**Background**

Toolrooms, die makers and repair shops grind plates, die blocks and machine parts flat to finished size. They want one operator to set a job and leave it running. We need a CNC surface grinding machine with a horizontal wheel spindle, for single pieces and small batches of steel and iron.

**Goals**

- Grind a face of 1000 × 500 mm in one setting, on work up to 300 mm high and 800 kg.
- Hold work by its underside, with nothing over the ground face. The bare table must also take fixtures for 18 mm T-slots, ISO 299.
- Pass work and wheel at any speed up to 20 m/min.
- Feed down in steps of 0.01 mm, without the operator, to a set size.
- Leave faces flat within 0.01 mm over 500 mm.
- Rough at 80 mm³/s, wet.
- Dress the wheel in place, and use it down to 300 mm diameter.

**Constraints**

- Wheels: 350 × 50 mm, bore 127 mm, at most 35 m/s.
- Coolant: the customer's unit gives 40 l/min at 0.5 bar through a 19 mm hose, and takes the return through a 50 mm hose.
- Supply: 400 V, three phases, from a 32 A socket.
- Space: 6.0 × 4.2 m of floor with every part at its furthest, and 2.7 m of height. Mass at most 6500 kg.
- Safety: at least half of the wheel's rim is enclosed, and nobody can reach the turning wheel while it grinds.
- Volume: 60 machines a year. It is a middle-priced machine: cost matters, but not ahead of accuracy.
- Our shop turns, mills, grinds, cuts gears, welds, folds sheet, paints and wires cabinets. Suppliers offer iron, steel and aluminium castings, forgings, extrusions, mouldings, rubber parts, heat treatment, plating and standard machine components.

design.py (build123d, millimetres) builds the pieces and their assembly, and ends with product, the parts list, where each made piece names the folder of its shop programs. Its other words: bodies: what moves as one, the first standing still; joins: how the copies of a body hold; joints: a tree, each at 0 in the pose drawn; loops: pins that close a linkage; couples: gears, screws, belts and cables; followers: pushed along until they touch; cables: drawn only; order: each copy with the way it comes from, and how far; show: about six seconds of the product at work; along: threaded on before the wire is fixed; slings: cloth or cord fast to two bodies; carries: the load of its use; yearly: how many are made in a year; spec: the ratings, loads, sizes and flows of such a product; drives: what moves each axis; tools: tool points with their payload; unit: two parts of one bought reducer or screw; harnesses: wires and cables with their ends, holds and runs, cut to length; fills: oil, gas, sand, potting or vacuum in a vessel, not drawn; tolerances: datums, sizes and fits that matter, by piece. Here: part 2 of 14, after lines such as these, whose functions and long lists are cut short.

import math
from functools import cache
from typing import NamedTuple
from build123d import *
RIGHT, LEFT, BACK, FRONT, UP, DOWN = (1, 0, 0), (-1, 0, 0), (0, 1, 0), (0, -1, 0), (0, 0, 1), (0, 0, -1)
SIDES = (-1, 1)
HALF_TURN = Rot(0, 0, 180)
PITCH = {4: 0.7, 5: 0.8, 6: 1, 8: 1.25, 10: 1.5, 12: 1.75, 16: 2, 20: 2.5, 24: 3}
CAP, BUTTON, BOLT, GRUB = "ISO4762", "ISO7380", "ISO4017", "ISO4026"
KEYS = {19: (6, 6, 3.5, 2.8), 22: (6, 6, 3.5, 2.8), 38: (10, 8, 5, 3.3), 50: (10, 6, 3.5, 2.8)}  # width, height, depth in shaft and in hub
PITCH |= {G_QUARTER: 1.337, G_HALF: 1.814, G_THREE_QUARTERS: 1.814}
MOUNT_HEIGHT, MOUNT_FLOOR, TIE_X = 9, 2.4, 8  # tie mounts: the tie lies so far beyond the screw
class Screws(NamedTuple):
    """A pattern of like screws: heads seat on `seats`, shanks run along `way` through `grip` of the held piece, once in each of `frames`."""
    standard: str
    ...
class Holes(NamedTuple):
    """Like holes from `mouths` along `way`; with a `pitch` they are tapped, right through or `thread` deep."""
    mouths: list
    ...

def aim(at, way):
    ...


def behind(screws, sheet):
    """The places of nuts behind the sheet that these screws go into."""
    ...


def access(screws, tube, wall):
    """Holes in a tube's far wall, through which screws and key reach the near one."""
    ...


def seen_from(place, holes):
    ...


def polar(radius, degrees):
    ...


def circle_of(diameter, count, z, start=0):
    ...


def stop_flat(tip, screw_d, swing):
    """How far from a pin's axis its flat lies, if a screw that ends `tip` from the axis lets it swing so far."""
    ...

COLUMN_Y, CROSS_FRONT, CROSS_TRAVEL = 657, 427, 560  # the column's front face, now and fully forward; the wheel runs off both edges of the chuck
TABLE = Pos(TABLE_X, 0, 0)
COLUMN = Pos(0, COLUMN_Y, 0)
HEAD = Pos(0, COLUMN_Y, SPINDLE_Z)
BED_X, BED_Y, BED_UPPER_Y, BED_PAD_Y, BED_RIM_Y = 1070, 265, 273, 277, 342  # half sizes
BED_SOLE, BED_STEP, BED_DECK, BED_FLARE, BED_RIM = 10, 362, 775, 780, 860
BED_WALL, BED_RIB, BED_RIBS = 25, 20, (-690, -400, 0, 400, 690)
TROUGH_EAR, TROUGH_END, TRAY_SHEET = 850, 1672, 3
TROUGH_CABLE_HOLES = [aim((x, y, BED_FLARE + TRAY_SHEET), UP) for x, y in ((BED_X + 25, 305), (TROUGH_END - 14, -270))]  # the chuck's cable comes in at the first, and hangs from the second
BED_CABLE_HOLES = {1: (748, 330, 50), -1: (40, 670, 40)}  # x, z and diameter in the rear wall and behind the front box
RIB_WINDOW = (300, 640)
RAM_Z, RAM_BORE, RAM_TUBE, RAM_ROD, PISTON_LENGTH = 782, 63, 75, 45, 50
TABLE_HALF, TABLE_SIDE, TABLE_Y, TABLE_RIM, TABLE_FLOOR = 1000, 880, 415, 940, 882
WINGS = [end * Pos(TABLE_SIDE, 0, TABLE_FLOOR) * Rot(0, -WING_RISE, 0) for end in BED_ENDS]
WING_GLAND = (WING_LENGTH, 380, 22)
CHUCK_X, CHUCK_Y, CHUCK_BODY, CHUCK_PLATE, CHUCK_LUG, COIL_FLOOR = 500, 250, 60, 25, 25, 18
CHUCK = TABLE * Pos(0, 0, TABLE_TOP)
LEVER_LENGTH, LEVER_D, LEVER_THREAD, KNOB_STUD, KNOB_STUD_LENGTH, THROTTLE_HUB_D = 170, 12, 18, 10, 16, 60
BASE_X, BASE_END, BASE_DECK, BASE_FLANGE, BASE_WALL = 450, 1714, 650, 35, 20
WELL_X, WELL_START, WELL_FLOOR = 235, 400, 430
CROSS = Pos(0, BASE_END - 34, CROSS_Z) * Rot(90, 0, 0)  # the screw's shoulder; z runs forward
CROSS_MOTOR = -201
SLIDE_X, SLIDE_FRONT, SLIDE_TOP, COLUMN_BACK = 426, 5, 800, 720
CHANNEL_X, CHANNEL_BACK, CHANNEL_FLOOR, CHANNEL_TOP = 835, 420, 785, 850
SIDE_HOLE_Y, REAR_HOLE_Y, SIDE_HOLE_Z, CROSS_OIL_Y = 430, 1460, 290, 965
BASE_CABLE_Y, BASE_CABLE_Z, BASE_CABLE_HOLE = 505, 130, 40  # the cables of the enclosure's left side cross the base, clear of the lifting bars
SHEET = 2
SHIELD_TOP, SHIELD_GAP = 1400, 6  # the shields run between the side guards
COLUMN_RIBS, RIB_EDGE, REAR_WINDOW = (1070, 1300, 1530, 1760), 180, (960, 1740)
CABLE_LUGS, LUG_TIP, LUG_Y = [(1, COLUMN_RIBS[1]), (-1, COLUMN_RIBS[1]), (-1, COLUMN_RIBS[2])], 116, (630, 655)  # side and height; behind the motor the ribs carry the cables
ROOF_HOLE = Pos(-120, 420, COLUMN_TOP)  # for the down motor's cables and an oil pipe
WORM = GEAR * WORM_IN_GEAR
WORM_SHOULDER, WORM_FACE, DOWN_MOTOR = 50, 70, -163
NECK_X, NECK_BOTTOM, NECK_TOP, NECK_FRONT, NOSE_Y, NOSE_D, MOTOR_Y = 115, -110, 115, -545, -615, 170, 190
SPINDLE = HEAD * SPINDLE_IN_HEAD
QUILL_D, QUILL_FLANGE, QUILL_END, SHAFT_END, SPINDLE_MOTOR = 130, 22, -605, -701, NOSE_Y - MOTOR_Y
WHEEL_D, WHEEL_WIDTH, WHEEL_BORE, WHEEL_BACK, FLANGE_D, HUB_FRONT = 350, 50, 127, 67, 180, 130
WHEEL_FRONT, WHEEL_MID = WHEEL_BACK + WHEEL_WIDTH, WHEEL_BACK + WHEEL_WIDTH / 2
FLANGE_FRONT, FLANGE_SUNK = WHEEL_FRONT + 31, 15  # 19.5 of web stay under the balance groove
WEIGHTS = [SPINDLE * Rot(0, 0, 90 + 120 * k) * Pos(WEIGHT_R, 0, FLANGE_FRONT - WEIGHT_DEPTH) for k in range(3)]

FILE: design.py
FLANGE_SCREWS = Screws(CAP, 8, 30, 16, DOWN, circle_of(110, 6, FLANGE_FRONT - FLANGE_SUNK, 30), [SPINDLE])
WEIGHT_SCREWS = Screws(GRUB, 6, 10, 0, DOWN, [(0, 0, 10)], WEIGHTS, role="Weight screw")
SPINDLE_MOTOR_SCREWS = Screws(BOLT, 12, 35, 14, UP, circle_of(265, 4, SPINDLE_MOTOR - 14, 45), [SPINDLE])

# ---- Jaw couplings: each keyed hub has a set screw on its key; the motor's hub comes first
COUPLING_38, COUPLING_24 = (80, 45, 24, 38), (55, 30, 18, 27)  # outside, hub, gap, the spider's eye
HUB_PLAY = 0.01  # H7 on k6


def hub_screws(place, size, d):
    (_, hub, gap, _), (_, key, sunk, _), length = size, KEYS[d], 12
    return Screws(GRUB, 6, length, 0, FRONT, [(0, d / 2 + key - sunk + length, -hub / 2)], [place, place * Pos(0, 0, gap) * Rot(0, 180, 0)], role="Coupling set screw")


CROSS_HUB_SCREWS = hub_screws(CROSS * Pos(0, 0, CROSS_MOTOR + 55), COUPLING_24, 22)
DOWN_HUB_SCREWS = hub_screws(WORM * Pos(0, 0, DOWN_MOTOR + 35), COUPLING_24, 19)
SPINDLE_HUB_SCREWS = hub_screws(SPINDLE * Pos(0, 0, SHAFT_END - COUPLING_38[2]), COUPLING_38, 38)

# ---- Wheel guard and coolant pipe, in the spindle's frame
GUARD_X, GUARD_BOTTOM, GUARD_TOP, GUARD_BACK, GUARD_FRONT, GUARD_SHEET, GUARD_PLATE, GUARD_EYE = 200, -95, 190, 52, 158, 4, 6, 166
GUARD_HINGE = (-GUARD_X - 7, GUARD_FRONT + 11)
GUARD_HINGES = [SPINDLE * Pos(GUARD_HINGE[0], y, GUARD_HINGE[1]) * Rot(-90, 0, 0) for y in (-10, 125)]
GUARD_LATCH = (GUARD_X - 29, 50, GUARD_FRONT + GUARD_SHEET)
PIPE_X, PIPE_D, PIPE_TOP, PIPE_BOTTOM, CLAMP_Z = 230, 20, 125, -130, 31
PIPE = SPINDLE * Pos(PIPE_X, 0, WHEEL_MID) * Rot(-90, 0, 0)  # upright again
COLLAR_SCREW_Z, NOSE_SOCKET = -42, 8  # the screws' ends stand in sockets in the head's nose, and are set with thread locker
COLLAR_SCREWS = Screws(GRUB, 10, 20, 0, LEFT, [(NOSE_D / 2 - NOSE_SOCKET + 20, 0, COLLAR_SCREW_Z)], [SPINDLE * Rot(0, 0, a) for a in (0, 180)], role="Guard collar screw")
NOSE_SOCKETS = [Holes([(s * NOSE_D / 2, NOSE_Y - COLLAR_SCREW_Z, 0)], (-s, 0, 0), 10.2, NOSE_SOCKET) for s in SIDES]
FLAP_KNOB, FLAP_LIFT = (GUARD_X + SHEET, -73, 70), 25  # flap and nozzle are raised as the wheel wears
FLAP_NUT, PIPE_KNOB_HOLE = aim((GUARD_X - GUARD_SHEET, *FLAP_KNOB[1:]), LEFT), Holes([(22, 0, 0)], LEFT, 8, 22, PITCH[8])
COLLAR_D, COLLAR_BACK, PIPE_WALL, PIPE_THREAD = 194, -58, 2.5, 18
COLLAR_HOLES = [Holes([(s * COLLAR_D / 2, 0, COLLAR_SCREW_Z)], (-s, 0, 0), COLLAR_SCREWS.d, 20, PITCH[COLLAR_SCREWS.d]) for s in SIDES]
NOZZLE_PORT, NOZZLE_JETS = Holes([(0, 0, 16)], DOWN, PIPE_D, 35, 1.5, 19), Holes([(-122, 8 * k, -17) for k in range(-2, 3)], RIGHT, 5, 122)
NOZZLE_HALF = 30
NOZZLE_GALLERY = Holes([(0, NOZZLE_HALF, -14)], FRONT, 10, 50, 1, 10)  # feeds the jets across the wheel's width

# ---- Dresser on the head: the lever draws the diamond across the wheel
DRESS_Z, DRESS_PIVOT_Z, DRESS_PIN_Y, DRESS_FACE, DRESS_END, DRESS_X = 267, 202, 106, 166, 370, 45
DRESS_RAM_D, DRESS_STROKE, DRESS_KEY_Y, DIAMOND_GAP = 45, 28, 270, 2
DRESS_TOP, DRESS_KEY_TIP, DRESS_KEY_LENGTH = DRESS_Z + 34, DRESS_Z + 18, 25
DRESSER = HEAD * Pos(0, NOSE_Y - WHEEL_MID, 0)
DRESS_CRANK = DRESSER * Pos(DRESS_X + 0.2, DRESS_PIN_Y, DRESS_PIVOT_Z)
DRESS_ROD = DRESS_CRANK * Pos(18, 0, 9)
DRESS_RAM_END, DRESS_SLEEVE_D, DRESS_HEAD, CRANK_D, CRANK_HUB, CRANK_ARM, CRANK_BORE = DRESS_END - DRESS_STROKE - 5, 32, (26, 23), 45, 29.6, 6, 12.05
DRESS_PIVOT_HOLE = Holes([(DRESS_X, DRESS_PIN_Y, DRESS_PIVOT_Z)], LEFT, 10, 25, PITCH[10], 22)
DRESS_PIN_HOLE = Holes([(DRESS_RAM_D / 2, DRESS_PIN_Y, 0)], LEFT, 10, DRESS_RAM_D / 2)
DRESS_KEYWAY, DRESS_KEYWAY_WIDTH = [(0, DRESS_KEY_Y + s * DRESS_STROKE, 17) for s in SIDES], 8.06
CRANK_LEVER_HOLE = Holes([(18, 0, CRANK_D / 2)], DOWN, LEVER_D, CRANK_D / 2, PITCH[LEVER_D])
DRESS_RAM_PLAY, DRESS_SLIT, DRESS_CLAMP_SUNK = 0.01, 2, 20  # the body is slit, and two screws set with thread locker close it on the ram until the lever drags
THIMBLE_D, THIMBLE_Z, TICK = 38, 56, 5
# The thimble's screw M8 x 1 feeds a keyed quill, which follows the wheel down to 270
DIAMOND_GUIDE, DIAMOND_PLAY, DIAMOND_FEED, DIAMOND_OUT, DIAMOND_SHANK, DIAMOND_FLAT = 20, 0.01, 42, 18, (10, 22), 3.5
DIAMOND_QUILL_D, DIAMOND_FOOT, DIAMOND_TOP = DIAMOND_GUIDE - DIAMOND_PLAY, WHEEL_D / 2 + DIAMOND_GAP + DIAMOND_OUT - DRESS_Z, 26
FEED_D, FEED_PITCH, FEED_THREAD, FEED_NUT = 8, 1, (-30, 29), (DIAMOND_TOP - 16, DIAMOND_TOP)
JOURNAL_Z, JOURNAL_GROOVE_D, JOURNAL_GROOVE_Z = 30, 16, 47
DIAMOND_LOCK_Z, DIAMOND_KEY_Z, DIAMOND_KEY_FLOOR, DIAMOND_KEYWAY_WIDTH, DIAMOND_LOCK_LENGTH = 35, -40, 7, 6.05, 14
DIAMOND_KEYWAY = [(0, DIAMOND_KEY_FLOOR, DIAMOND_KEY_Z + z) for z in (-DIAMOND_GAP, DIAMOND_FEED)]  # its ends stop the feed
DIAMOND_LOCK_HOLE = Holes([(-17.5, 0, DIAMOND_LOCK_Z)], RIGHT, 6, 11, PITCH[6])
DIAMOND_KEY_HOLE = Holes([(0, DRESS_SLEEVE_D / 2, DIAMOND_KEY_Z)], FRONT, 6, 9, PITCH[6])  # a second knurled screw is the quill's key and clamp
DRESS_SLEEVE = DRESSER * Pos(0, 0, DRESS_Z)
DIAMOND_LOCKS = [DRESS_SLEEVE * aim((-DIAMOND_GUIDE / 2, 0, DIAMOND_LOCK_Z), LEFT), DRESS_SLEEVE * aim((0, DIAMOND_KEY_FLOOR, DIAMOND_KEY_Z), BACK)]
DIAMOND_SET_SCREW = Screws(GRUB, 6, 6, 0, FRONT, [(0, DIAMOND_FLAT + 6, DIAMOND_FOOT + 10)], [DRESS_SLEEVE], role="Diamond set screw")
DIAMOND_SET_HOLE = Holes([(0, DIAMOND_QUILL_D / 2, DIAMOND_SET_SCREW.seats[0][2])], FRONT, DIAMOND_SET_SCREW.d, 7, PITCH[DIAMOND_SET_SCREW.d])
THIMBLE_SCREWS = DIAMOND_SET_SCREW._replace(seats=[(0, JOURNAL_GROOVE_D / 2 + 6, JOURNAL_GROOVE_Z)], frames=[DRESS_SLEEVE, DRESS_SLEEVE * HALF_TURN])  # set with thread locker
THIMBLE_HOLES = [Holes([(0, s * 17.5, JOURNAL_GROOVE_Z)], (0, -s, 0), THIMBLE_SCREWS.d, 11, PITCH[THIMBLE_SCREWS.d]) for s in SIDES]
DRESS_CLAMP_SCREWS = Screws(CAP, 8, 30, DRESS_TOP - DRESS_CLAMP_SUNK - DRESS_Z + DRESS_SLIT / 2, DOWN, [(-34, y, DRESS_TOP - DRESS_CLAMP_SUNK) for y in (195, 295)], [DRESSER])
DRESSER_SCREWS = Screws(CAP, 10, 30, 15, DOWN, [(s * 62, y, NECK_TOP + 15) for s in SIDES for y in (200, 345)], [DRESSER])
DRESS_KEY_SCREW = Screws(GRUB, 8, DRESS_KEY_LENGTH, DRESS_KEY_TIP + DRESS_KEY_LENGTH - DRESS_TOP, DOWN, [(0, DRESS_KEY_Y, DRESS_KEY_TIP + DRESS_KEY_LENGTH)], [DRESSER],
                         role="M8x25 set screw")
WIPER_PLATE_SCREWS = Screws(BUTTON, 4, 16, 4, BACK, [(s * 35, DRESS_FACE - 4, DRESS_Z + 20) for s in SIDES], [DRESSER])

# ---- Enclosure, carried by four brackets on the bed
SHELL_X, SHELL_FRONT, SHELL_BACK, SHELL_BOTTOM, SHELL_TOP = 1230, -527, 425, 960, 1815
OPENING_X, SILL, REAR_OPENING_X, TONGUE_Y, TONGUE_BOTTOM = 575, 1012, 455, 380, 922
END_WINDOW = (-350, 250, 1100, 1600)
POST_X, POST_Y, POST, POST_BOTTOM, POST_CAP, POST_PLATE = 985, 490, 60, 695, 10, 12
POST_ARM = 40  # the dog rail passes 27 above the arms, for fingers
FRONT_POSTS = [Pos(s * POST_X, 0, 0) for s in SIDES]
REAR_POSTS = [p * HALF_TURN for p in FRONT_POSTS]
POSTS = FRONT_POSTS + REAR_POSTS
BEAM, REAR_BEAM, TUBE_WALL, REAR_BEAM_WALL, PANE = 40, 30, 4, 3, 6
DOOR_TUBE, ROOF_TUBE, ROOF_RAIL_Y = (20, 40, 2), (20, 60, 2), (-300, 240)  # width, depth, wall
ROOF_RAILS = [Pos(s * (OPENING_X + ROOF_TUBE[0] / 2), 0, SHELL_TOP - SHEET) for s in SIDES]
END_PANES = [Pos(s * (SHELL_X - SHEET), (END_WINDOW[0] + END_WINDOW[1]) / 2, 0) * Rot(0, 0, 90 * s) for s in SIDES]
PANE_SCREWS = Screws(BUTTON, 4, 16, SHEET + PANE, BACK, [(s * (END_WINDOW[1] - END_WINDOW[0]) / 2, -SHEET, z) for s in SIDES for z in END_WINDOW[2:]], END_PANES)
BEAM_Y, REAR_BEAM_Y = SHELL_FRONT + SHEET + BEAM / 2, SHELL_BACK - SHEET - REAR_BEAM / 2
TRACK_Z = SHELL_BOTTOM + BEAM
DOOR_WIDTH, DOOR_FRONT, DOOR_BACK, DOOR_BOTTOM, DOOR_TOP, DOOR_SHEET, DOOR_TRAVEL = 680, -519, -345, 1004, 1792, 1.5, 520  # the dresser rises behind the doors' roofs
DOOR_INSIDE = DOOR_FRONT + DOOR_SHEET
DOOR_OPEN = (468, DOOR_TRAVEL)
DOORS = [Pos(s * x, 0, 0) for s, x in zip(SIDES, DOOR_OPEN)]
DOOR_WINDOW = (150, 530, 1160, 1660)
HANDLE_X, HANDLE_Z, HANDLE_LENGTH, HANDLE_SPAN, LATCH_Z = 42, 1412, 496, 330, 1720
GUIDE_Y, GUIDE_AT, GUIDE_LENGTH, GUIDE_END, DOOR_BUFFER = -385, 630, 50, 22, 20
ROLLERS = [door * Pos(s * x, DOOR_INSIDE, TRACK_Z + 16) * Rot(-90, 0, 0) for s, door in zip(SIDES, DOORS) for x in (70, 620)]
HANDLES = [door * Pos(s * HANDLE_X, DOOR_FRONT, HANDLE_Z) for s, door in zip(SIDES, DOORS)]
DOOR_GUIDES = [door * Pos(s * GUIDE_AT, GUIDE_Y, DOOR_TOP) for s, door in zip(SIDES, DOORS)]
DOOR_LATCHES, BOLT_THROW = [door * Pos(x, DOOR_FRONT, LATCH_Z) for x, door in zip((-45, 32), DOORS)], 22
DOOR_BUFFERS = [door * Pos(s * (GUIDE_AT - GUIDE_LENGTH / 2 - GUIDE_END - DOOR_TRAVEL - DOOR_BUFFER / 2), GUIDE_Y, DOOR_TOP) for s, door in zip(SIDES, DOORS)]  # they meet the top guides
TOP_GUIDES = [Pos(s * (GUIDE_AT + DOOR_TRAVEL / 2), GUIDE_Y, SHELL_TOP - SHEET) for s in SIDES]
LAMP = Pos(-610, SHELL_BACK - SHEET, 1765)
POST_SCREWS = Screws(CAP, 10, 30, POST_PLATE, BACK, [(x, -BED_PAD_Y - POST_PLATE, z) for x in (-46, 46) for z in (686, 744)], POSTS)
BEAM_SCREWS = Screws(CAP, 8, 16, TUBE_WALL, DOWN, [(s * 45, BEAM_Y, SHELL_BOTTOM + TUBE_WALL) for s in SIDES], FRONT_POSTS)
REAR_BEAM_SCREWS = Screws(CAP, 8, 16, REAR_BEAM_WALL, DOWN, [(s * 25, -REAR_BEAM_Y, SHELL_BOTTOM + REAR_BEAM_WALL) for s in SIDES], REAR_POSTS)
BEAM_ACCESS, REAR_BEAM_ACCESS = access(BEAM_SCREWS, BEAM, TUBE_WALL), access(REAR_BEAM_SCREWS, REAR_BEAM, REAR_BEAM_WALL)  # the door track and grommets close them
TRACK_SCREWS = Screws(BUTTON, 4, 8, 3, DOWN, [(380 * k, BEAM_Y + 11, TRACK_Z + 3) for k in range(-3, 4)])
TRACK_FLOAT = 1  # the middle screw locates the track; the others stand in slots, with so much more room each way along it
TRACK_SLOTS = [[(x + s * TRACK_FLOAT, y, z) for s in SIDES] for x, y, z in TRACK_SCREWS.seats if x]
HANDLE_SCREWS = Screws(BUTTON, 6, 12, DOOR_SHEET, FRONT, [(0, DOOR_SHEET, s * HANDLE_SPAN / 2) for s in SIDES], HANDLES)
DOOR_GUIDE_SCREWS = Screws(BUTTON, 5, 10, DOOR_SHEET, UP, [(s * 15, 0, -DOOR_SHEET) for s in SIDES], DOOR_GUIDES)
DOOR_LATCH_SCREWS = Screws(BUTTON, 4, 8, DOOR_SHEET, FRONT, [(0, DOOR_SHEET, s * 9) for s in SIDES], DOOR_LATCHES)
DOOR_BUFFER_SCREWS = Screws(BUTTON, 5, 6, DOOR_SHEET, UP, [(0, 0, -DOOR_SHEET)], DOOR_BUFFERS)
TOP_GUIDE_SCREWS = Screws(BUTTON, 5, 10, SHEET, DOWN, [(s * ((DOOR_TRAVEL + GUIDE_LENGTH + GUIDE_END) / 2), 0, SHEET) for s in SIDES], TOP_GUIDES)
INTERLOCK_X, INTERLOCK_Y, INTERLOCK_LENGTH = 620, DOOR_BACK + 28, 135
TONGUE, TONGUE_WIDTH, TONGUE_REACH = 4, 16, 43
INTERLOCKS = [Pos(s * INTERLOCK_X, INTERLOCK_Y, SHELL_TOP - SHEET) * Rot(180, 0, 0) for s in SIDES]
ACTUATORS = [door * Pos(s * (INTERLOCK_X + 16), INTERLOCK_Y - TONGUE_REACH, DOOR_TOP) for s, door in zip(SIDES, DOORS)]
PANEL_GLANDS = [aim((x, SHELL_BACK, z), BACK) for x, z in ((-INTERLOCK_X, 1795), (INTERLOCK_X, 1795), (-900, LAMP.position.Z))]  # for both door switches and the lamp
INTERLOCK_SCREWS = Screws(BUTTON, 5, 10, SHEET, UP, [(0, y, -SHEET) for y in (-30, -115)], INTERLOCKS)
ACTUATOR_SCREWS = Screws(BUTTON, 4, 8, DOOR_SHEET, UP, [(s * 11, 0, -DOOR_SHEET) for s in SIDES], ACTUATORS)
TONGUE_THREADS = Holes([(x, y, TONGUE / 2) for x, y, _ in ACTUATOR_SCREWS.seats], DOWN, 4, TONGUE, PITCH[4])
DOOR_SCREWS = (HANDLE_SCREWS, DOOR_LATCH_SCREWS, DOOR_GUIDE_SCREWS, DOOR_BUFFER_SCREWS, ACTUATOR_SCREWS)
LAMP_SCREWS = Screws(BUTTON, 5, 10, SHEET, FRONT, [(s * 128, SHEET, 0) for s in SIDES], [LAMP])
SIDE_GUARD_END, SIDE_GUARD_FOOT, SIDE_GUARD_FLANGE = 1100, 490, 50  # fixed guards close the column's path on both sides
SIDE_GUARD_SCREWS = [Screws(BUTTON, 8, 16, TRAY_SHEET, (-s, 0, 0), [(s * (BASE_X + TRAY_SHEET), y, z) for y in (SHELL_BACK + 25, SIDE_GUARD_END - 25)
                                                                     for z in (SIDE_GUARD_FOOT + 20, BASE_DECK - 10)]) for s in SIDES]
GUARD_FLANGE_SCREWS = Screws(BUTTON, 5, 10, TRAY_SHEET, FRONT, [(s * (BASE_X + 35), SHELL_BACK + TRAY_SHEET, z) for s in SIDES for z in (1050, SHIELD_TOP - 30)])

# ---- Console on its swinging arm
ARM_X, ARM_Y, ARM_Z, ARM_HEADING, ARM_REACH, ARM_SWING = 748, -360, 335, -61, 635, 60
ARM_BRACKET = Pos(ARM_X, ARM_Y, ARM_Z)
ARM = ARM_BRACKET * Rot(0, 0, ARM_HEADING)
ARM_TUBE, ARM_WALL, ARM_HUB_D, ARM_HUB, ARM_ROOT, ARM_RISE, ARM_BLOCK = 80, 4, 120, 155, 55, 23, 118
ARM_PIN_D, ARM_PIN_TIP, ARM_STOP_Z, ARM_FLAT, ARM_CABLE_Z = 60, 22, -35, 38, -102
CONSOLE_Z, CONSOLE_TURN, CONSOLE_X, CONSOLE_SOLE, CONSOLE_PIVOT = 1130, -18, 231, -58, (-79, 85)
CONSOLE_SWING, SWIVEL_D, SWIVEL_TIP, SWIVEL_FLANGE, POST_FLANGE = (-50, 10), 50, 21, 10, 18
PIN_PLAY, CABLE_BORE, HUB_BORE_TOP, HUB_COLLAR, ARM_BACK = 0.06, 26, 95, 10, -BED_PAD_Y - ARM_Y
ARM_CABLE_HOLE, HUB_CABLE_HOLE = Holes([(0, ARM_BACK, ARM_CABLE_Z)], FRONT, 22, ARM_BACK), Holes([(ARM_FLAT, 0, 75)], LEFT, 25, ARM_FLAT)
ARM_STOP_D, SWIVEL_STOP_D = 16, 10  # both stop screws are set with thread locker
SWIVEL_STOP_HOLE = Holes([(-63, 0, -POST_FLANGE / 2)], RIGHT, SWIVEL_STOP_D, 63, PITCH[SWIVEL_STOP_D])
ARM_NOTCH = Rot(0, 0, ARM_SWING / 2 - 90 - ARM_HEADING) * Pos(stop_flat(ARM_PIN_TIP, ARM_STOP_D, ARM_SWING), 0, ARM_STOP_Z), ARM_STOP_D + 0.4  # place and width, for the stop screw
SWIVEL_NOTCH = Rot(0, 0, 180 - sum(CONSOLE_SWING) / 2) * Pos(stop_flat(SWIVEL_TIP, SWIVEL_STOP_D, CONSOLE_SWING[1] - CONSOLE_SWING[0]), 0, -POST_FLANGE / 2), SWIVEL_STOP_D + 0.4
SWIVEL = ARM * Pos(ARM_REACH, 0, CONSOLE_Z + CONSOLE_SOLE - SWIVEL_FLANGE - ARM_Z)
CONSOLE = SWIVEL * Rot(0, 0, CONSOLE_TURN - ARM_HEADING) * Pos(-CONSOLE_PIVOT[0], -CONSOLE_PIVOT[1], SWIVEL_FLANGE - CONSOLE_SOLE)
DESK_ANGLE, DESK_LENGTH, PANEL_ANGLE, PANEL_LENGTH, CONSOLE_BACK = 29.5, 341, 83, 200, 403
DESK_KNEE = polar(DESK_LENGTH, DESK_ANGLE)
PANEL_TOP = tuple(a + b for a, b in zip(DESK_KNEE, polar(PANEL_LENGTH, PANEL_ANGLE)))
CONSOLE_BELLY = [(0, CONSOLE_SOLE), (229, CONSOLE_SOLE), (371, 27)]
DESK = Rot(DESK_ANGLE, 0, 0)
PANEL = Pos(0, *DESK_KNEE) * Rot(PANEL_ANGLE, 0, 0)
KEY_ROW = [(-178 + 41.5 * k, 70) for k in range(9)]
GREEN_BUTTONS = [KEY_ROW[k] for k in (0, 2, 3, 4, 5, 7)] + [(-15, 116), (64, 116), (-183, 190), (154, 234)]
RED_BUTTONS = [KEY_ROW[1], KEY_ROW[6], (-135, 190)]
WHITE_BUTTONS = [(112, 178), (164, 279)]
BUTTONS = GREEN_BUTTONS + RED_BUTTONS + WHITE_BUTTONS
SELECTORS = [KEY_ROW[8], (-166, 124), (24, 116), (154, 178), (122, 279)]
DIALS = [(112, 116), (154, 116)]
STOP_BUTTON, TOUCH_PANEL, BAR_GRAPH = DESK * Pos(-155, 262), DESK * Pos(-12, 221), DESK * Pos(-75, 112)
READOUT, CONSOLE_TAG = PANEL * Pos(-62, 96), PANEL * Pos(165, 178)
TOUCH_SIZE, READOUT_SIZE, BAR_SIZE, BEZEL = (180, 152), (280, 158), (76, 30), 12
PENDANT = CONSOLE * Pos(CONSOLE_X, 345, 164) * Rot(0, 90, 0) * Rot(0, 0, 90)
PENDANT_MAGNETS, MAGNET_D, MAGNET, CORD_HOLE = [(0, -50, 0), (0, 55, 0)], 25, 5, (-150, 60, CONSOLE_SOLE)
CONSOLE_IO, MODULE_HALF, MODULE_HEIGHT = CONSOLE * Pos(70, 188, CONSOLE_SOLE + SHEET), 80, 30
PENDANT_GLAND = CONSOLE * aim(CORD_HOLE, DOWN)
DOUBLER, DOUBLER_Y, SWIVEL_FLANGE_D = 8, (6, 150), 110  # the swivel pin is welded through the floor to a plate that spans from side to side
GRIP_X, GRIP_Z = 145, -30
ARM_SCREWS = Screws(CAP, 12, 40, 7, BACK, [(x, -BED_PAD_Y - ARM_Y - 7, z) for x in (-44, 44) for z in (35, 130)], [ARM_BRACKET])
ARM_STOP_SCREW = Screws(GRUB, ARM_STOP_D, 30, 0, BACK, [(0, -ARM_PIN_TIP - 30, ARM_STOP_Z)], [ARM_BRACKET], role="Arm stop screw")
ARM_STOP_SPOT, ARM_SUNK, ARM_SEAT = Holes([(0, ARM_STOP_SCREW.seats[0][1] - 2, ARM_STOP_Z)], BACK, 20, 2), 13, ARM_HUB_D / 2 + 2
SWIVEL_STOP_SCREW = Screws(GRUB, SWIVEL_STOP_D, 35, 0, RIGHT, [(-SWIVEL_TIP - 35, 0, -POST_FLANGE / 2)], [SWIVEL], role="Stop screw")
DESK_SCREWS = Screws(BUTTON, 4, 8, SHEET, DOWN, [(s * 205, 18, 0) for s in SIDES], [CONSOLE * DESK])
CONSOLE_TOP_SCREWS = Screws(BUTTON, 4, 8, SHEET, DOWN, [(s * 205, CONSOLE_BACK - 17, PANEL_TOP[1]) for s in SIDES], [CONSOLE])
TOUCH_SCREWS, READOUT_SCREWS = (Screws(BUTTON, 4, 6, SHEET, UP, [(s * (width - BEZEL) / 2, t * (height - BEZEL) / 2, -SHEET) for s in SIDES for t in SIDES], [CONSOLE * place])
                                for (width, height), place in ((TOUCH_SIZE, TOUCH_PANEL), (READOUT_SIZE, READOUT)))
BAR_SCREWS = Screws(BUTTON, 4, 6, SHEET, UP, [(s * (BAR_SIZE[0] - BEZEL) / 2, 0, -SHEET) for s in SIDES], [CONSOLE * BAR_GRAPH])
CONSOLE_IO_SCREWS = Screws(BUTTON, 4, 8, SHEET, UP, [(s * 60, 0, -SHEET) for s in SIDES], [CONSOLE_IO])
GRIP_SCREWS = Screws(BUTTON, 6, 12, SHEET, FRONT, [(s * GRIP_X, SHEET, GRIP_Z) for s in SIDES], [CONSOLE])

# ---- Electrical cabinet on two beams beside the rear base; its origin is the middle of the sill
CABINET_X, CABINET_Y, CABINET_Z, CABINET_DEPTH, CABINET_HALF, CABINET_HEIGHT = 1078, 960, 430, 350, 400, 980
CABINET = Pos(CABINET_X, CABINET_Y, CABINET_Z)
BASE_PAD_X = BASE_X + 4
CABINET_BEAMS = [Pos(BASE_PAD_X, y, CABINET_Z - POST / 2) for y in (CABINET_Y + s * (CABINET_HALF - POST / 2) for s in SIDES)]  # one under each end wall
CABINET_HINGE = (SHEET + 7, CABINET_HALF + 7)
CABINET_HINGES = [CABINET * Pos(*CABINET_HINGE, z) * Rot(0, 0, 90) * Rot(0, 180, 0) for z in (60, CABINET_HEIGHT - 40)]
HINGE_SCREWS = Screws(BUTTON, 5, 10, 5, RIGHT, [(2, 27, s * 20) for s in SIDES], CABINET_HINGES)  # the finished door is screwed to the shell
CABINET_LATCH = Pos(SHEET, -CABINET_HALF + 40, 490) * Rot(0, 90, 0) * Rot(0, 0, -90)
POWER_LAMP = Pos(-40, 250, CABINET_HEIGHT)
PLATE_STUDS = [(-CABINET_DEPTH + SHEET, y, z) for y in (-330, 330) for z in (70, CABINET_HEIGHT - 70)]
PLATE_STUD_HOLE = Holes([(0, 0, 20)], DOWN, 8, 17.5, PITCH[8], 15)
OIL_BLOCK = Pos(-70, -CABINET_HALF, 30)
GASKET, GASKET_GAP, GASKET_WIDTH, CABINET_LIP = 4, 3, 12, 20  # the door squeezes its foam seal onto the lips and sills

CABINET_SILLS = [CABINET * Pos(-GASKET_GAP, 0, z) for z in (SHEET, CABINET_HEIGHT - CABINET_LIP)]
DOOR_RIB, DOOR_RIBS = 20, [CABINET * Pos(0, s * 260, CABINET_HEIGHT / 2) for s in SIDES]
CABINET_BEAM_SCREWS = Screws(CAP, 12, 40, POST_PLATE, LEFT, [(POST_PLATE, y, z) for y in (-48, 48) for z in (-48, 48)], CABINET_BEAMS)
CABINET_SCREWS = Screws(CAP, 8, 16, TUBE_WALL + SHEET, UP, [(x, 0, POST / 2 - TUBE_WALL) for x in (360, 560)], CABINET_BEAMS)
CABINET_ACCESS = seen_from(CABINET_BEAMS[0], access(CABINET_SCREWS, POST, TUBE_WALL))
PLATE_SCREWS = Screws(CAP, 8, 16, 3, LEFT, [(x + 23, y, z) for x, y, z in PLATE_STUDS], [CABINET])
OIL_BLOCK_SCREWS = Screws(BUTTON, 5, 10, SHEET, FRONT, [(s * 28, SHEET, 0) for s in SIDES], [CABINET * OIL_BLOCK])


# ---- Cables and switchgear

class Cable(NamedTuple):
    """Each core has its net, its colour and the current that it carries; `pitch` is that of the cable's terminals."""
    kind: str
    d: float
    cores: list
    pitch: float = 5.2


class RailUnit(NamedTuple):
    """A device on a rail, with the places of its clamps and the size of their screws."""
    width: float
    depth: float
    clamps: dict
    screw: float


def cores(nets, colours, amps):
    return [(net, colour, 0 if net == "PE" else amps) for net, colour in zip(nets.split(), colours.split())]


def motor_cores(net, amps):
    return cores(f"{net}_U {net}_V {net}_W PE", THREE_PHASES, amps)


def sensor_cable(net):
    return Cable("3x0.34 PUR sensor cable", 4.8, cores(f"+24V 0V {net}", "brown blue black", 0.03))


def door_cable(before, after):
    return Cable("6x0.34 PUR safety cable", 6.4, cores(f"{before}_A {after}_A {before}_B {after}_B", NUMBERED, 0.05) + cores("UNLOCK 0V", "grey pink", 0.3))


def encoder_cable(net):
    return Cable("6x0.25 screened twisted-pair chain cable", 6.5, cores(" ".join(f"{net}_{line}" for line in ("5V", "0V", "D", "DN", "CK", "CKN")), NUMBERED, 0.15))


def clamp_row(names, width, y, z):
    """Clamps side by side; a dash is a spare."""
    names = names.split()
    return {f"spare {y} {k}" if name == "-" else name: (width * (k + 0.5) / len(names) - width / 2, y, z) for k, name in enumerate(names)}


def rail_unit(width, depth, *rows):
    """The rows are the upper and the lower one, and those of a second tier."""
    places = [(s * RAIL_UNIT_HALF, z) for z in (WIRE_Z, SECOND_TIER) for s in (1, -1)]
    clamps = {name: at for names, place in zip(rows, places) for name, at in clamp_row(names, width, *place).items()}
    return RailUnit(width, depth, clamps, min(7, 0.7 * width / len(rows[0].split())))


THREE_PHASES, NUMBERED = "brown black grey green-yellow", "white brown green yellow grey pink blue red"
SCALE_LINES, PULSE_LINES = "5V GND A AN B BN R RN", "PUL PULN DIR DIRN EN ALM"
WIDE_TERMINAL, GLAND_PITCH, PARTITION = 8.2, 16, 3
EARTH_WIRE, PUMP_CABLE = Cable("6 mm2 green-yellow", 4.8, cores("PE", "green-yellow", 0), WIDE_TERMINAL), Cable("4x1 PUR cable", 7.5, motor_cores("OIL", 0.3))
FIELD_CABLES = {  # in the order of their terminals, from the cabinet's front to its rear
    "console": Cable("4x1 PUR flexible cable", 7.2, cores("+24V 0V", "brown black", 1.2) + cores("CHUCK_GAUGE PE", "grey green-yellow", 0.01)),
    "bus": Cable("4x0.14 screened twisted-pair bus cable", 5, cores("BUS_H BUS_L BUS_GND", NUMBERED, 0.05)),
    "stop": Cable("4x0.5 PUR flexible cable", 5.8, cores("+24V STOP_A 0V STOP_B", NUMBERED, 0.1)),
    **{f"{side} reversal": sensor_cable(f"TABLE_{side.upper()}") for side in ("left", "right")},
    **{f"{side} solenoid": Cable("3x0.75 PUR cable", 5.8, cores(f"VALVE_{side.upper()} 0V_AXES PE", "brown blue green-yellow", 1.5)) for side in ("left", "right")},
    "left door": door_cable("STOP", "DOOR"),
    "lamp": Cable("2x0.75 PUR cable", 6, cores("LAMP 0V", "brown blue", 0.35)),
    "right door": door_cable("DOOR", "DOORS"),
    "enclosure earth": EARTH_WIRE,
    "bed earth": EARTH_WIRE,
    "chuck": Cable("3x1.5 grey PUR robot cable", 9.8, cores("CHUCK_P CHUCK_N PE", "brown blue green-yellow", 3.2)),
    "pressure": sensor_cable("OIL_PRESSURE"),
    "oil pump": PUMP_CABLE,
    "tank earth": EARTH_WIRE,
    **{f"{side} limit": sensor_cable(f"LIMIT_{side.upper()}") for side in ("front", "rear")},
    "scale": Cable("8x0.14 screened twisted-pair chain cable", 6.4, cores(" ".join(f"SCALE_{line}" for line in SCALE_LINES.split()), NUMBERED, 0.1)),
    "spindle": Cable("4x4 PUR chain cable", 12, motor_cores("SPINDLE", 15), WIDE_TERMINAL),
}
CABLES = FIELD_CABLES | {
    "mains": Cable("4x6 rubber cable H07RN-F", 15, cores("MAINS_L1 MAINS_L2 MAINS_L3 PE", THREE_PHASES, 24)),
    "cross motor": Cable("4x1.5 screened servo cable", 8.5, motor_cores("CROSS", 4.5), 7.6),
    "cross encoder": encoder_cable("CROSS"),
    "down motor": Cable("6x1 screened servo chain cable", 9.5, motor_cores("DOWN", 2.5) + cores("BRAKE_P BRAKE_N", "red white", 0.5), 7.6),
    "down encoder": encoder_cable("DOWN"),
    "oil hose": Cable("PU hose 6x4", 6, []),
}
# Each cable's terminals stand side by side, right over its bore in the gland plate
TERMINAL_GROUPS = {"24 V": Cable("", 0, cores(6 * "+24V " + 2 * "0V ", NUMBERED, 0)), **FIELD_CABLES, "earths": EARTH_WIRE._replace(cores=3 * EARTH_WIRE.cores)}
GROUP_WIDTHS = [max(len(cable.cores) * cable.pitch, GLAND_PITCH) + PARTITION for cable in TERMINAL_GROUPS.values()]
GROUP_U = {name: sum(GROUP_WIDTHS[:k]) + (GROUP_WIDTHS[k] - sum(GROUP_WIDTHS)) / 2 for k, name in enumerate(TERMINAL_GROUPS)}
TERMINAL_NETS = [(net, GROUP_U[name] + cable.pitch * (k - (len(cable.cores) - 1) / 2)) for name, cable in TERMINAL_GROUPS.items() for k, (net, *_) in enumerate(cable.cores)]

RAIL_UNIT_HALF, WIRE_Z, SECOND_TIER = 43, 32, 62
BREAKER, CONTACTOR = rail_unit(54, 68, "1 3 5", "2 4 6"), rail_unit(45, 97, "1 3 5 21", "2 4 6 22", "- - - A1", "- - - A2")
POWER_SUPPLY, RELAY = rail_unit(40, 115, "P1 P2 M1 M2", "L N PE -"), rail_unit(22.5, 110, "13 23 33 A1", "14 24 34 A2", "S33 S34 - -", "S12 S22 - -")
DC_BRAKE, RECTIFIER = rail_unit(90, 110, "11 12 - - L1 L2", "23 24 - - T1 T2"), rail_unit(150, 100, "ON OFF COM 13 14 GAUGE - - - -", "- - - - - PE P N AC1 AC2")
CONTROLLER = rail_unit(140, 75, f"LP M I0 I1 I2 I3 I4 I5 I6 I7 - - H L G {SCALE_LINES} -",
                       " ".join(["1L", *[f"Q{k}" for k in range(11)], *[f"{line}{axis}" for axis in (1, 2) for line in PULSE_LINES.split()]]))
TERMINAL_STRIP = RailUnit(sum(GROUP_WIDTHS), 42, {f"{row}{k}": (u, s * RAIL_UNIT_HALF, WIRE_Z) for k, (_, u) in enumerate(TERMINAL_NETS, 1) for row, s in (("", 1), ("field ", -1))}, 3.6)

# On the mounting plate x runs rearward, y up and z toward the door
PLATE = CABINET * Plane((PLATE_SCREWS.seats[0][0], 0, 0), BACK, RIGHT).location
REAR_WALL = CABINET * Plane((-CABINET_DEPTH / 2, CABINET_HALF, 0), LEFT, BACK).location
BREAKER_ROW, CONTACTOR_ROW, DRIVE_ROW, TERMINAL_ROW = 800, 620, 390, 160
FEEDERS = [270 - 60 * k for k in range(6)]  # spindle, hydraulic pump, coolant pump, oil pump, servos, transformer
DIN_RAILS = [PLATE * Pos(0, row) for row in (BREAKER_ROW, CONTACTOR_ROW, TERMINAL_ROW)]
BREAKERS = [PLATE * Pos(u, BREAKER_ROW) for u in FEEDERS]
CONTACTORS = [PLATE * Pos(u, CONTACTOR_ROW) for u in FEEDERS[:5]]
SUPPLY, SAFETY_RELAY, PLC = (PLATE * Pos(u, BREAKER_ROW) for u in (-90, -130, -220))
WHEEL_RELAY, SPINDLE_BRAKE, CHUCK_CONTROL = (PLATE * Pos(u, CONTACTOR_ROW) for u in (-10, -70, -210))
TRANSFORMER, TERMINALS, TAPS_HALF, TAPS_Y = PLATE * Pos(210, DRIVE_ROW), PLATE * Pos(0, TERMINAL_ROW), 48, 55
DRIVE_U, DRIVE_HALF, DRIVE_STRIP, DRIVE_CLAMPS_Z = {"cross": 50, "down": -50}, 78, 6, 70
SERVO_DRIVES = [PLATE * Pos(u, DRIVE_ROW) for u in DRIVE_U.values()]
ISOLATOR, MODE_SWITCH, FAN, VENT = (REAR_WALL * Pos(u, v) for u, v in ((-80, 860), (20, 860), (-60, 180), (-60, 660)))
PUMP_SOCKETS, SOCKET_DEPTH = [REAR_WALL * Pos(-50, v) for v in (460, 380)], 30  # for the hydraulic and the coolant unit
DUCT_HALF, DUCT_WIDTH, DUCT_HEIGHT, SLOT_STEP, DUCT_ROWS = 300, 40, 100, 20, (250, 530, 710, 890)
RISER_U, RISER_MID = DUCT_HALF + DUCT_WIDTH / 2 + 2, (DUCT_ROWS[0] + DUCT_ROWS[-1]) / 2  # control wires rise in front, power wires at the rear
WIRING_DUCTS = [PLATE * Pos(0, row) * Rot(0, 0, -90) for row in DUCT_ROWS] + [PLATE * Pos(s * RISER_U, RISER_MID) for s in SIDES]
GLAND_PLATE, GLAND_PLATE_THICK, GLAND_WINDOW, GLAND_RIM = CABINET * Pos(PLATE_SCREWS.seats[0][0], 0, 0), 16, (20, 142, -270, 270), 16
FRONT_ENTRY = 125  # the mains and the servos' cables rise before the terminals, so far from the mounting plate
ENTRIES = {**{name: (WIRE_Z, GROUP_U[name]) for name in FIELD_CABLES}, "mains": (FRONT_ENTRY, 250),
           **{f"{axis} {kind}": (FRONT_ENTRY, u + s * SLOT_STEP) for axis, u in DRIVE_U.items() for kind, s in zip(("encoder", "motor"), SIDES)}}
DIN_RAIL_SCREWS = Screws(BUTTON, 5, 6, 1, DOWN, [(s * (DUCT_HALF - 10), 0, 1) for s in SIDES], DIN_RAILS)
DRIVE_SCREWS = Screws(BUTTON, 4, 8, 4, DOWN, [(s * 34, t * 84, 4) for s in SIDES for t in SIDES], SERVO_DRIVES)
DUCT_SCREWS = Screws(BUTTON, 4, 8, 2, DOWN, [(0, s * 190, 2) for s in SIDES], WIRING_DUCTS)
TRANSFORMER_SCREWS = Screws(BUTTON, 5, 10, 3, DOWN, [(s * 61, t * 75, 3) for s in SIDES for t in SIDES], [TRANSFORMER])
ISOLATOR_SCREWS = Screws(BUTTON, 4, 16, 8, DOWN, [(s * 24, t * 24, 6) for s in SIDES for t in SIDES], [ISOLATOR])
GRILLE_SCREWS = Screws(BUTTON, 4, 20, 16, DOWN, [(s * 68, t * 68, 16) for s in SIDES for t in SIDES], [FAN, VENT])
GLAND_PLATE_SCREWS = Screws(BUTTON, 5, 10, SHEET, DOWN, [(x + s * GLAND_RIM / 2, y, SHEET) for s, x in zip(SIDES, GLAND_WINDOW) for y in (-250, 0, 250)], [GLAND_PLATE])

# ---- Drag chain to the column, between rear base and cabinet; x runs forward from its fixed bracket
CHAIN_X, CHAIN_Y, CHAIN_Z = 575, 1239, 662
CHAIN = Plane((CHAIN_X, CHAIN_Y, CHAIN_Z), FRONT, UP).location
CHAIN_INSIDE, CHAIN_OUTSIDE, CHAIN_RADIUS, CHAIN_PITCH, CHAIN_BRACKET = (75, 35), (95, 50), 150, 56, 50  # widths and heights
LOWER_RUN, UPPER_RUN, COMB, COMB_TOP = 7 * CHAIN_PITCH, 5 * CHAIN_PITCH, 30, 19
CHAIN_LINES, LANE = ("spindle", "down motor", "oil hose", "down encoder", "scale"), 14.5
CHAIN_LANES = [LANE * (k - 2) for k in range(len(CHAIN_LINES))]
COLUMN_ENTRIES = [100, *[-57 - LANE * k for k in range(len(CHAIN_LINES) - 1)]]  # x of each line in the column's window
CHAIN_ARM_TOP = CHAIN_Z + 2 * CHAIN_RADIUS - 1
CHAIN_ARM_SHEET, CHAIN_ARM_LEFT, CHAIN_ARM_BACK, CHAIN_ARM_FLANGES, SHELF_HALF = 4, -150, 950, (60, 25), 53
SHELF_Y, ARM_MOUNT_Y, ARM_LANE_Y, ARM_TIE_X, ARM_TIE_Y = CHAIN_Y - LOWER_RUN + UPPER_RUN - COLUMN_Y, 775, 860, 330, 750  # y counts from the column's face
TRAY_HALF, TRAY_SIDE, TRAY_FOOT = 60, 30, 50
CHAIN_SCREWS = Screws(BUTTON, 5, 10, TRAY_SHEET, UP, [(-CHAIN_BRACKET / 2, s * (CHAIN_INSIDE[0] + CHAIN_OUTSIDE[0]) / 4, -TRAY_SHEET) for s in SIDES], [CHAIN])
TRAY_SCREWS = Screws(BUTTON, 6, 12, TRAY_SHEET, DOWN, [(CHAIN_X - BASE_PAD_X + s * 30, 0, POST / 2 + TRAY_SHEET) for s in SIDES], CABINET_BEAMS)
CHAIN_ARM_SCREWS = Screws(CAP, 8, 16, CHAIN_ARM_SHEET, FRONT, [(x, COLUMN_BACK + CHAIN_ARM_SHEET, CHAIN_ARM_TOP - 42) for x in (-110, 60, 230)], [COLUMN])  # set with thread locker

# ---- Way-oil tank on the floor
TANK = Pos(1427, 192, 0)
TANK_X, TANK_Y, TANK_SIDE, TANK_FLOOR, TANK_RIM, TANK_PLATE, TANK_LID = 155, 253, 115, 30, 310, 4, 6
TANK_REAR_PLATE = 10  # it holds the threads of gauge, drain and earth
LID_TOP = TANK_RIM + TANK_LID
OIL_PUMP, OIL_FILTER, OIL_VALVE, JUNCTION_BOX = (Pos(x, y, LID_TOP) for x, y in ((-65, 30), (-100, -175), (-45, -100), (60, 165)))
OIL_RETURN = (-90, 145, LID_TOP)
BOX_GLANDS = [aim((14, 20, 46), BACK), aim((-10, -20, 20), FRONT)]  # the junction box's feed, and its cable to the pump
GLAND_NECK, BOX_TERMINALS = 16, 29  # the glands' length on pump and junction box, and the terminals' depth behind them
SPILL_PIPE, SPILL_LENGTH = 12, 200  # the relief valve spills under the oil's level
TANK_HOSE, FILLER, BAFFLE_Y = aim((-TANK_X, 95, 270), LEFT), (40, 105, -225, -55), 80
TANK_BACK = Plane((0, TANK_Y + TANK_REAR_PLATE, 0), LEFT, BACK).location  # the rear end's outside
GAUGE_HOLES = Holes([(0, z, 0) for z in (100, 227)], DOWN, 10, TANK_REAR_PLATE, PITCH[10])
TANK_DRAIN = Holes([(60, TANK_FLOOR + 10, 0)], DOWN, 10, TANK_REAR_PLATE, 1)
TANK_LID_SCREWS = Screws(BUTTON, 5, 10, TANK_LID, DOWN, [(x, y, LID_TOP) for x in (-TANK_X + 14, TANK_SIDE + 14) for y in (18 - TANK_Y, TANK_Y - 18)], [TANK])
OIL_PUMP_SCREWS = Screws(CAP, 6, 20, 8, DOWN, circle_of(104, 4, 8, 45), [TANK * OIL_PUMP])
LID_UNIT_SCREWS = Screws(BUTTON, 5, 16, TANK_LID, UP, [(s * 16, 0, -TANK_LID) for s in SIDES], [TANK * p for p in (OIL_FILTER, OIL_VALVE, JUNCTION_BOX)])

# ---- Earth points on the bed, the enclosure, the tank, the cabinet and its door, and in the chuck; each wire leaves along x
EARTH_BOSSES = [Plane((760, SHELL_BACK, 1080), LEFT, BACK).location, CABINET * Plane((-260, CABINET_HALF - SHEET, 120), DOWN, FRONT).location,
                CABINET * Plane((0, CABINET_HALF - 70, 450), DOWN, LEFT).location]
EARTH_BOSS_LENGTH = 16
ENCLOSURE_EARTH, CABINET_EARTH, DOOR_EARTH = (boss * Pos(0, 0, EARTH_BOSS_LENGTH) for boss in EARTH_BOSSES)
CHUCK_EARTH = CHUCK * Pos(464, 214, COIL_FLOOR) * HALF_TURN
EARTH_POINTS = [Plane((620, BED_UPPER_Y, 430), DOWN, BACK).location, ENCLOSURE_EARTH, TANK * TANK_BACK * Pos(-135, 250), CABINET_EARTH, DOOR_EARTH, CHUCK_EARTH]
TOOTHED_WASHER = 0.7  # it bites the bare face under the wire's ring terminal
EARTH_SCREWS = Screws(BUTTON, 6, 10, TOOTHED_WASHER, DOWN, [(0, 0, TOOTHED_WASHER)], EARTH_POINTS, role="Earth screw")
MAINS_PLUG_D = 72
MAINS_PLUG = aim((-1300, 1900, MAINS_PLUG_D / 2), LEFT)  # the cord lies on the floor


# ---- Tie mounts; x runs along the cables, away from their terminals

class Mount(NamedTuple):
    host: str
    place: Location


def mount(host, at, along, facing, frame=Location()):
    return Mount(host, frame * Plane(at, along, facing).location)


def mount_screws(host):
    return MOUNT_SCREWS._replace(frames=[mount.place for mount in SCREWED_MOUNTS.values() if mount.host == host])


BEAM_LANES = [{"enclosure": 2, "front box": 5, "console": 6, "chuck": 8, "tank": 10},  # under the front and the rear beam
              {"limits": 0, "cross motor": 1, "scale": 3, "down encoder": 4, "down motor": 5, "spindle": 6, "mains": 8}]
LANE_SEATS = {lane: (40 + 45 * lane, 0, -POST / 2) for lanes in BEAM_LANES for lane in lanes.values()}
BEAM_MOUNT_HOLES = Holes(list(LANE_SEATS.values()), UP, 4, TUBE_WALL, PITCH[4])  # both beams have all of them
WELL_LANE, BED_LANE, WALL_LANE, DOOR_LANE = 200, -30, FRONT_ENTRY, CABINET_HALF - 70
LUG_LANES = {"spindle": 125, "down motor": -125, "down encoder": -140, "scale": -155}
SCREWED_MOUNTS = {
    **{f"{name} beam": mount(f"Cabinet beam-{k}", LANE_SEATS[lane], way, DOWN, beam)
       for k, (lanes, way, beam) in enumerate(zip(BEAM_LANES, (FRONT, BACK), CABINET_BEAMS), 1) for name, lane in lanes.items()},
    "bed front": mount("Bed-1", (-30, -BED_UPPER_Y, BED_CABLE_HOLES[-1][1]), LEFT, FRONT),
    "bed rear": mount("Bed-1", (950, BED_UPPER_Y, 570), UP, BACK),
    **{f"{side} base {k}": mount("Rear base-1", (s * BASE_X, BASE_CABLE_Y, z), DOWN if (s, k) == (1, 1) else UP, (s, 0, 0))
       for s, side in zip(SIDES, ("left", "right")) for k, z in enumerate((220, 440), 1)},
    "limits wall": mount("Rear base-1", (BASE_X, REAR_HOLE_Y, 470), UP, RIGHT),
    **{f"well {k}": mount("Rear base-1", (WELL_LANE, y, WELL_FLOOR), FRONT if y < REAR_HOLE_Y else BACK, UP) for k, y in enumerate((1130, 1340, 1570), 1)},
    "cross wall": mount("Rear base-1", (BASE_X, 1600, 420), BACK, RIGHT),
    "cross end": mount("Rear base-1", (260, BASE_END, 560), LEFT, BACK),
    **{f"{side.lower()} panel {k}": mount(f"{side} rear panel-1", (s * INTERLOCK_X, SHELL_BACK, z), UP, BACK)
       for s, side in zip(SIDES, ("Left", "Right")) for k, z in enumerate((1020, 1310, 1600), 1)},
    **{f"trough {k}": mount("Trough end-2", (TROUGH_END, y, RAM_Z + 55), FRONT, LEFT) for k, y in enumerate((70, -70), 1)},  # they hold the chuck's cable above the rod's end
    **{f"hose {k}": mount("Cabinet shell-1", (-CABINET_DEPTH, y, 130), BACK, LEFT, CABINET) for k, y in enumerate((-250, 190), 1)},
    "tank": mount("Tank rear end-1", (-74, 190, 0), BACK, UP, TANK * TANK_BACK),
    **{f"{name} arm": mount("Chain arm-1", (CHAIN_X + lane, ARM_MOUNT_Y, CHAIN_ARM_TOP), FRONT, UP, COLUMN) for name, lane in zip(CHAIN_LINES, CHAIN_LANES)},
    **{f"{name} lug": mount("Column-1", (x, LUG_Y[1], COLUMN_RIBS[1]), UP, BACK, COLUMN) for name, x in LUG_LANES.items()},
    **{f"{name} upper lug": mount("Column-1", (LUG_LANES[name], LUG_Y[1], COLUMN_RIBS[2]), UP, BACK, COLUMN) for name in ("down motor", "down encoder")},
    **{f"{name} roof": mount("Column-1", (reach, 0, 0), RIGHT, UP, COLUMN * ROOF_HOLE * Rot(0, 0, angle)) for name, reach, angle in (("down motor", 70, 45), ("down encoder", 55, -30))},
}
BED_SILLS = {f"sill {k}": mount("Bed-1", (x, BED_LANE, RIB_WINDOW[0]), LEFT, UP) for k, x in enumerate(BED_RIBS[:2:-1], 1)}
BED_RIB_FACES = {"middle rib": mount("Bed-1", (BED_RIB / 2, -190, 470), UP, RIGHT), "end rib": mount("Bed-1", (BED_RIBS[-1] + BED_RIB / 2, -90, ARM_Z + ARM_CABLE_Z), FRONT, RIGHT)}
BONDED_MOUNTS = {  # with epoxy, where no drill reaches or a screw would show or leak
    **BED_SILLS, **BED_RIB_FACES,
    **{f"{side.lower()} roof": mount(f"{side} end panel-1", (s * INTERLOCK_X, 100, SHELL_TOP - SHEET), FRONT, DOWN) for s, side in zip(SIDES, ("Left", "Right"))},
    **{f"trough floor {k}": mount("Trough-2", (x, TROUGH_CABLE_HOLES[0].position.Y, BED_FLARE + TRAY_SHEET), RIGHT, UP) for k, x in enumerate((1240, 1480), 1)},
    **{f"{side} channel": mount("Coolant channel-1", (s * INTERLOCK_X, CHANNEL_BACK, CHANNEL_FLOOR + 25), UP, BACK) for s, side in zip(SIDES, ("left", "right"))},
    "table": mount("Table-1", (640, 240, TABLE_FLOOR), LEFT, UP, TABLE),
    **{f"wing {k}": mount("Wing-2", (x, WING_GLAND[1], TRAY_SHEET), LEFT, UP, TABLE * WINGS[1]) for k, x in enumerate((900, 655, 410, 165), 1)},
    "console": mount("Console shell-1", (CONSOLE_PIVOT[0], 180, CONSOLE_SOLE + SHEET), BACK, UP, CONSOLE),
    **{f"desk {side}": mount("Console face-1", (u, 235, -SHEET), BACK, DOWN, CONSOLE * DESK) for side, u in (("left", -110), ("right", 88))},
    **{f"mains {k}": mount("Cabinet shell-1", (CABINET_HALF - SHEET, v, WALL_LANE), FRONT, LEFT, PLATE) for k, v in enumerate((690, 320), 1)},
    "cabinet roof": mount("Cabinet roof-1", (-170, POWER_LAMP.position.Y, CABINET_HEIGHT - SHEET), LEFT, DOWN, CABINET),
    "cabinet floor": mount("Cabinet floor-1", (-140, DOOR_LANE - 45, SHEET), RIGHT, UP, CABINET),
    "cabinet door": mount("Cabinet door-1", (0, DOOR_LANE, 350), UP, LEFT, CABINET),
}
MOUNTS = SCREWED_MOUNTS | BONDED_MOUNTS
MOUNT_SCREWS = Screws(BUTTON, 4, 8, MOUNT_FLOOR, DOWN, [(0, 0, MOUNT_FLOOR)], [mount.place for mount in SCREWED_MOUNTS.values()])

# ---- Nuts in sheet that is too thin for a thread, by the piece that holds them
MOUNTING_PLATE = PLATE_SCREWS.grip
TANK_NUTS, GUARD_NUTS = (behind(screws, SHEET) for screws in (TANK_LID_SCREWS, GUARD_FLANGE_SCREWS))
CLINCH_NUTS = {
    4: {**{panel: behind(mount_screws(f"{panel}-1"), SHEET) for panel in ("Left rear panel", "Right rear panel")},
        "Cabinet shell": behind(mount_screws("Cabinet shell-1"), SHEET) + behind(GRILLE_SCREWS, SHEET),
        "Console shell": behind(DESK_SCREWS, SHEET) + behind(CONSOLE_TOP_SCREWS, SHEET), "Mounting plate": behind(DRIVE_SCREWS, MOUNTING_PLATE) + behind(DUCT_SCREWS, MOUNTING_PLATE),
        "Trough end-2": behind(mount_screws("Trough end-2"), TRAY_SHEET)},
    5: {"Tank body": TANK_NUTS[:2], "Tank side": TANK_NUTS[2:], "Left rear panel": GUARD_NUTS[:2], "Right rear panel": GUARD_NUTS[2:], "Cabinet shell": behind(HINGE_SCREWS, SHEET),
        "Mounting plate": behind(DIN_RAIL_SCREWS, MOUNTING_PLATE) + behind(TRANSFORMER_SCREWS, MOUNTING_PLATE)},
}
CABINET_NUTS = behind(CABINET_SCREWS, 0)
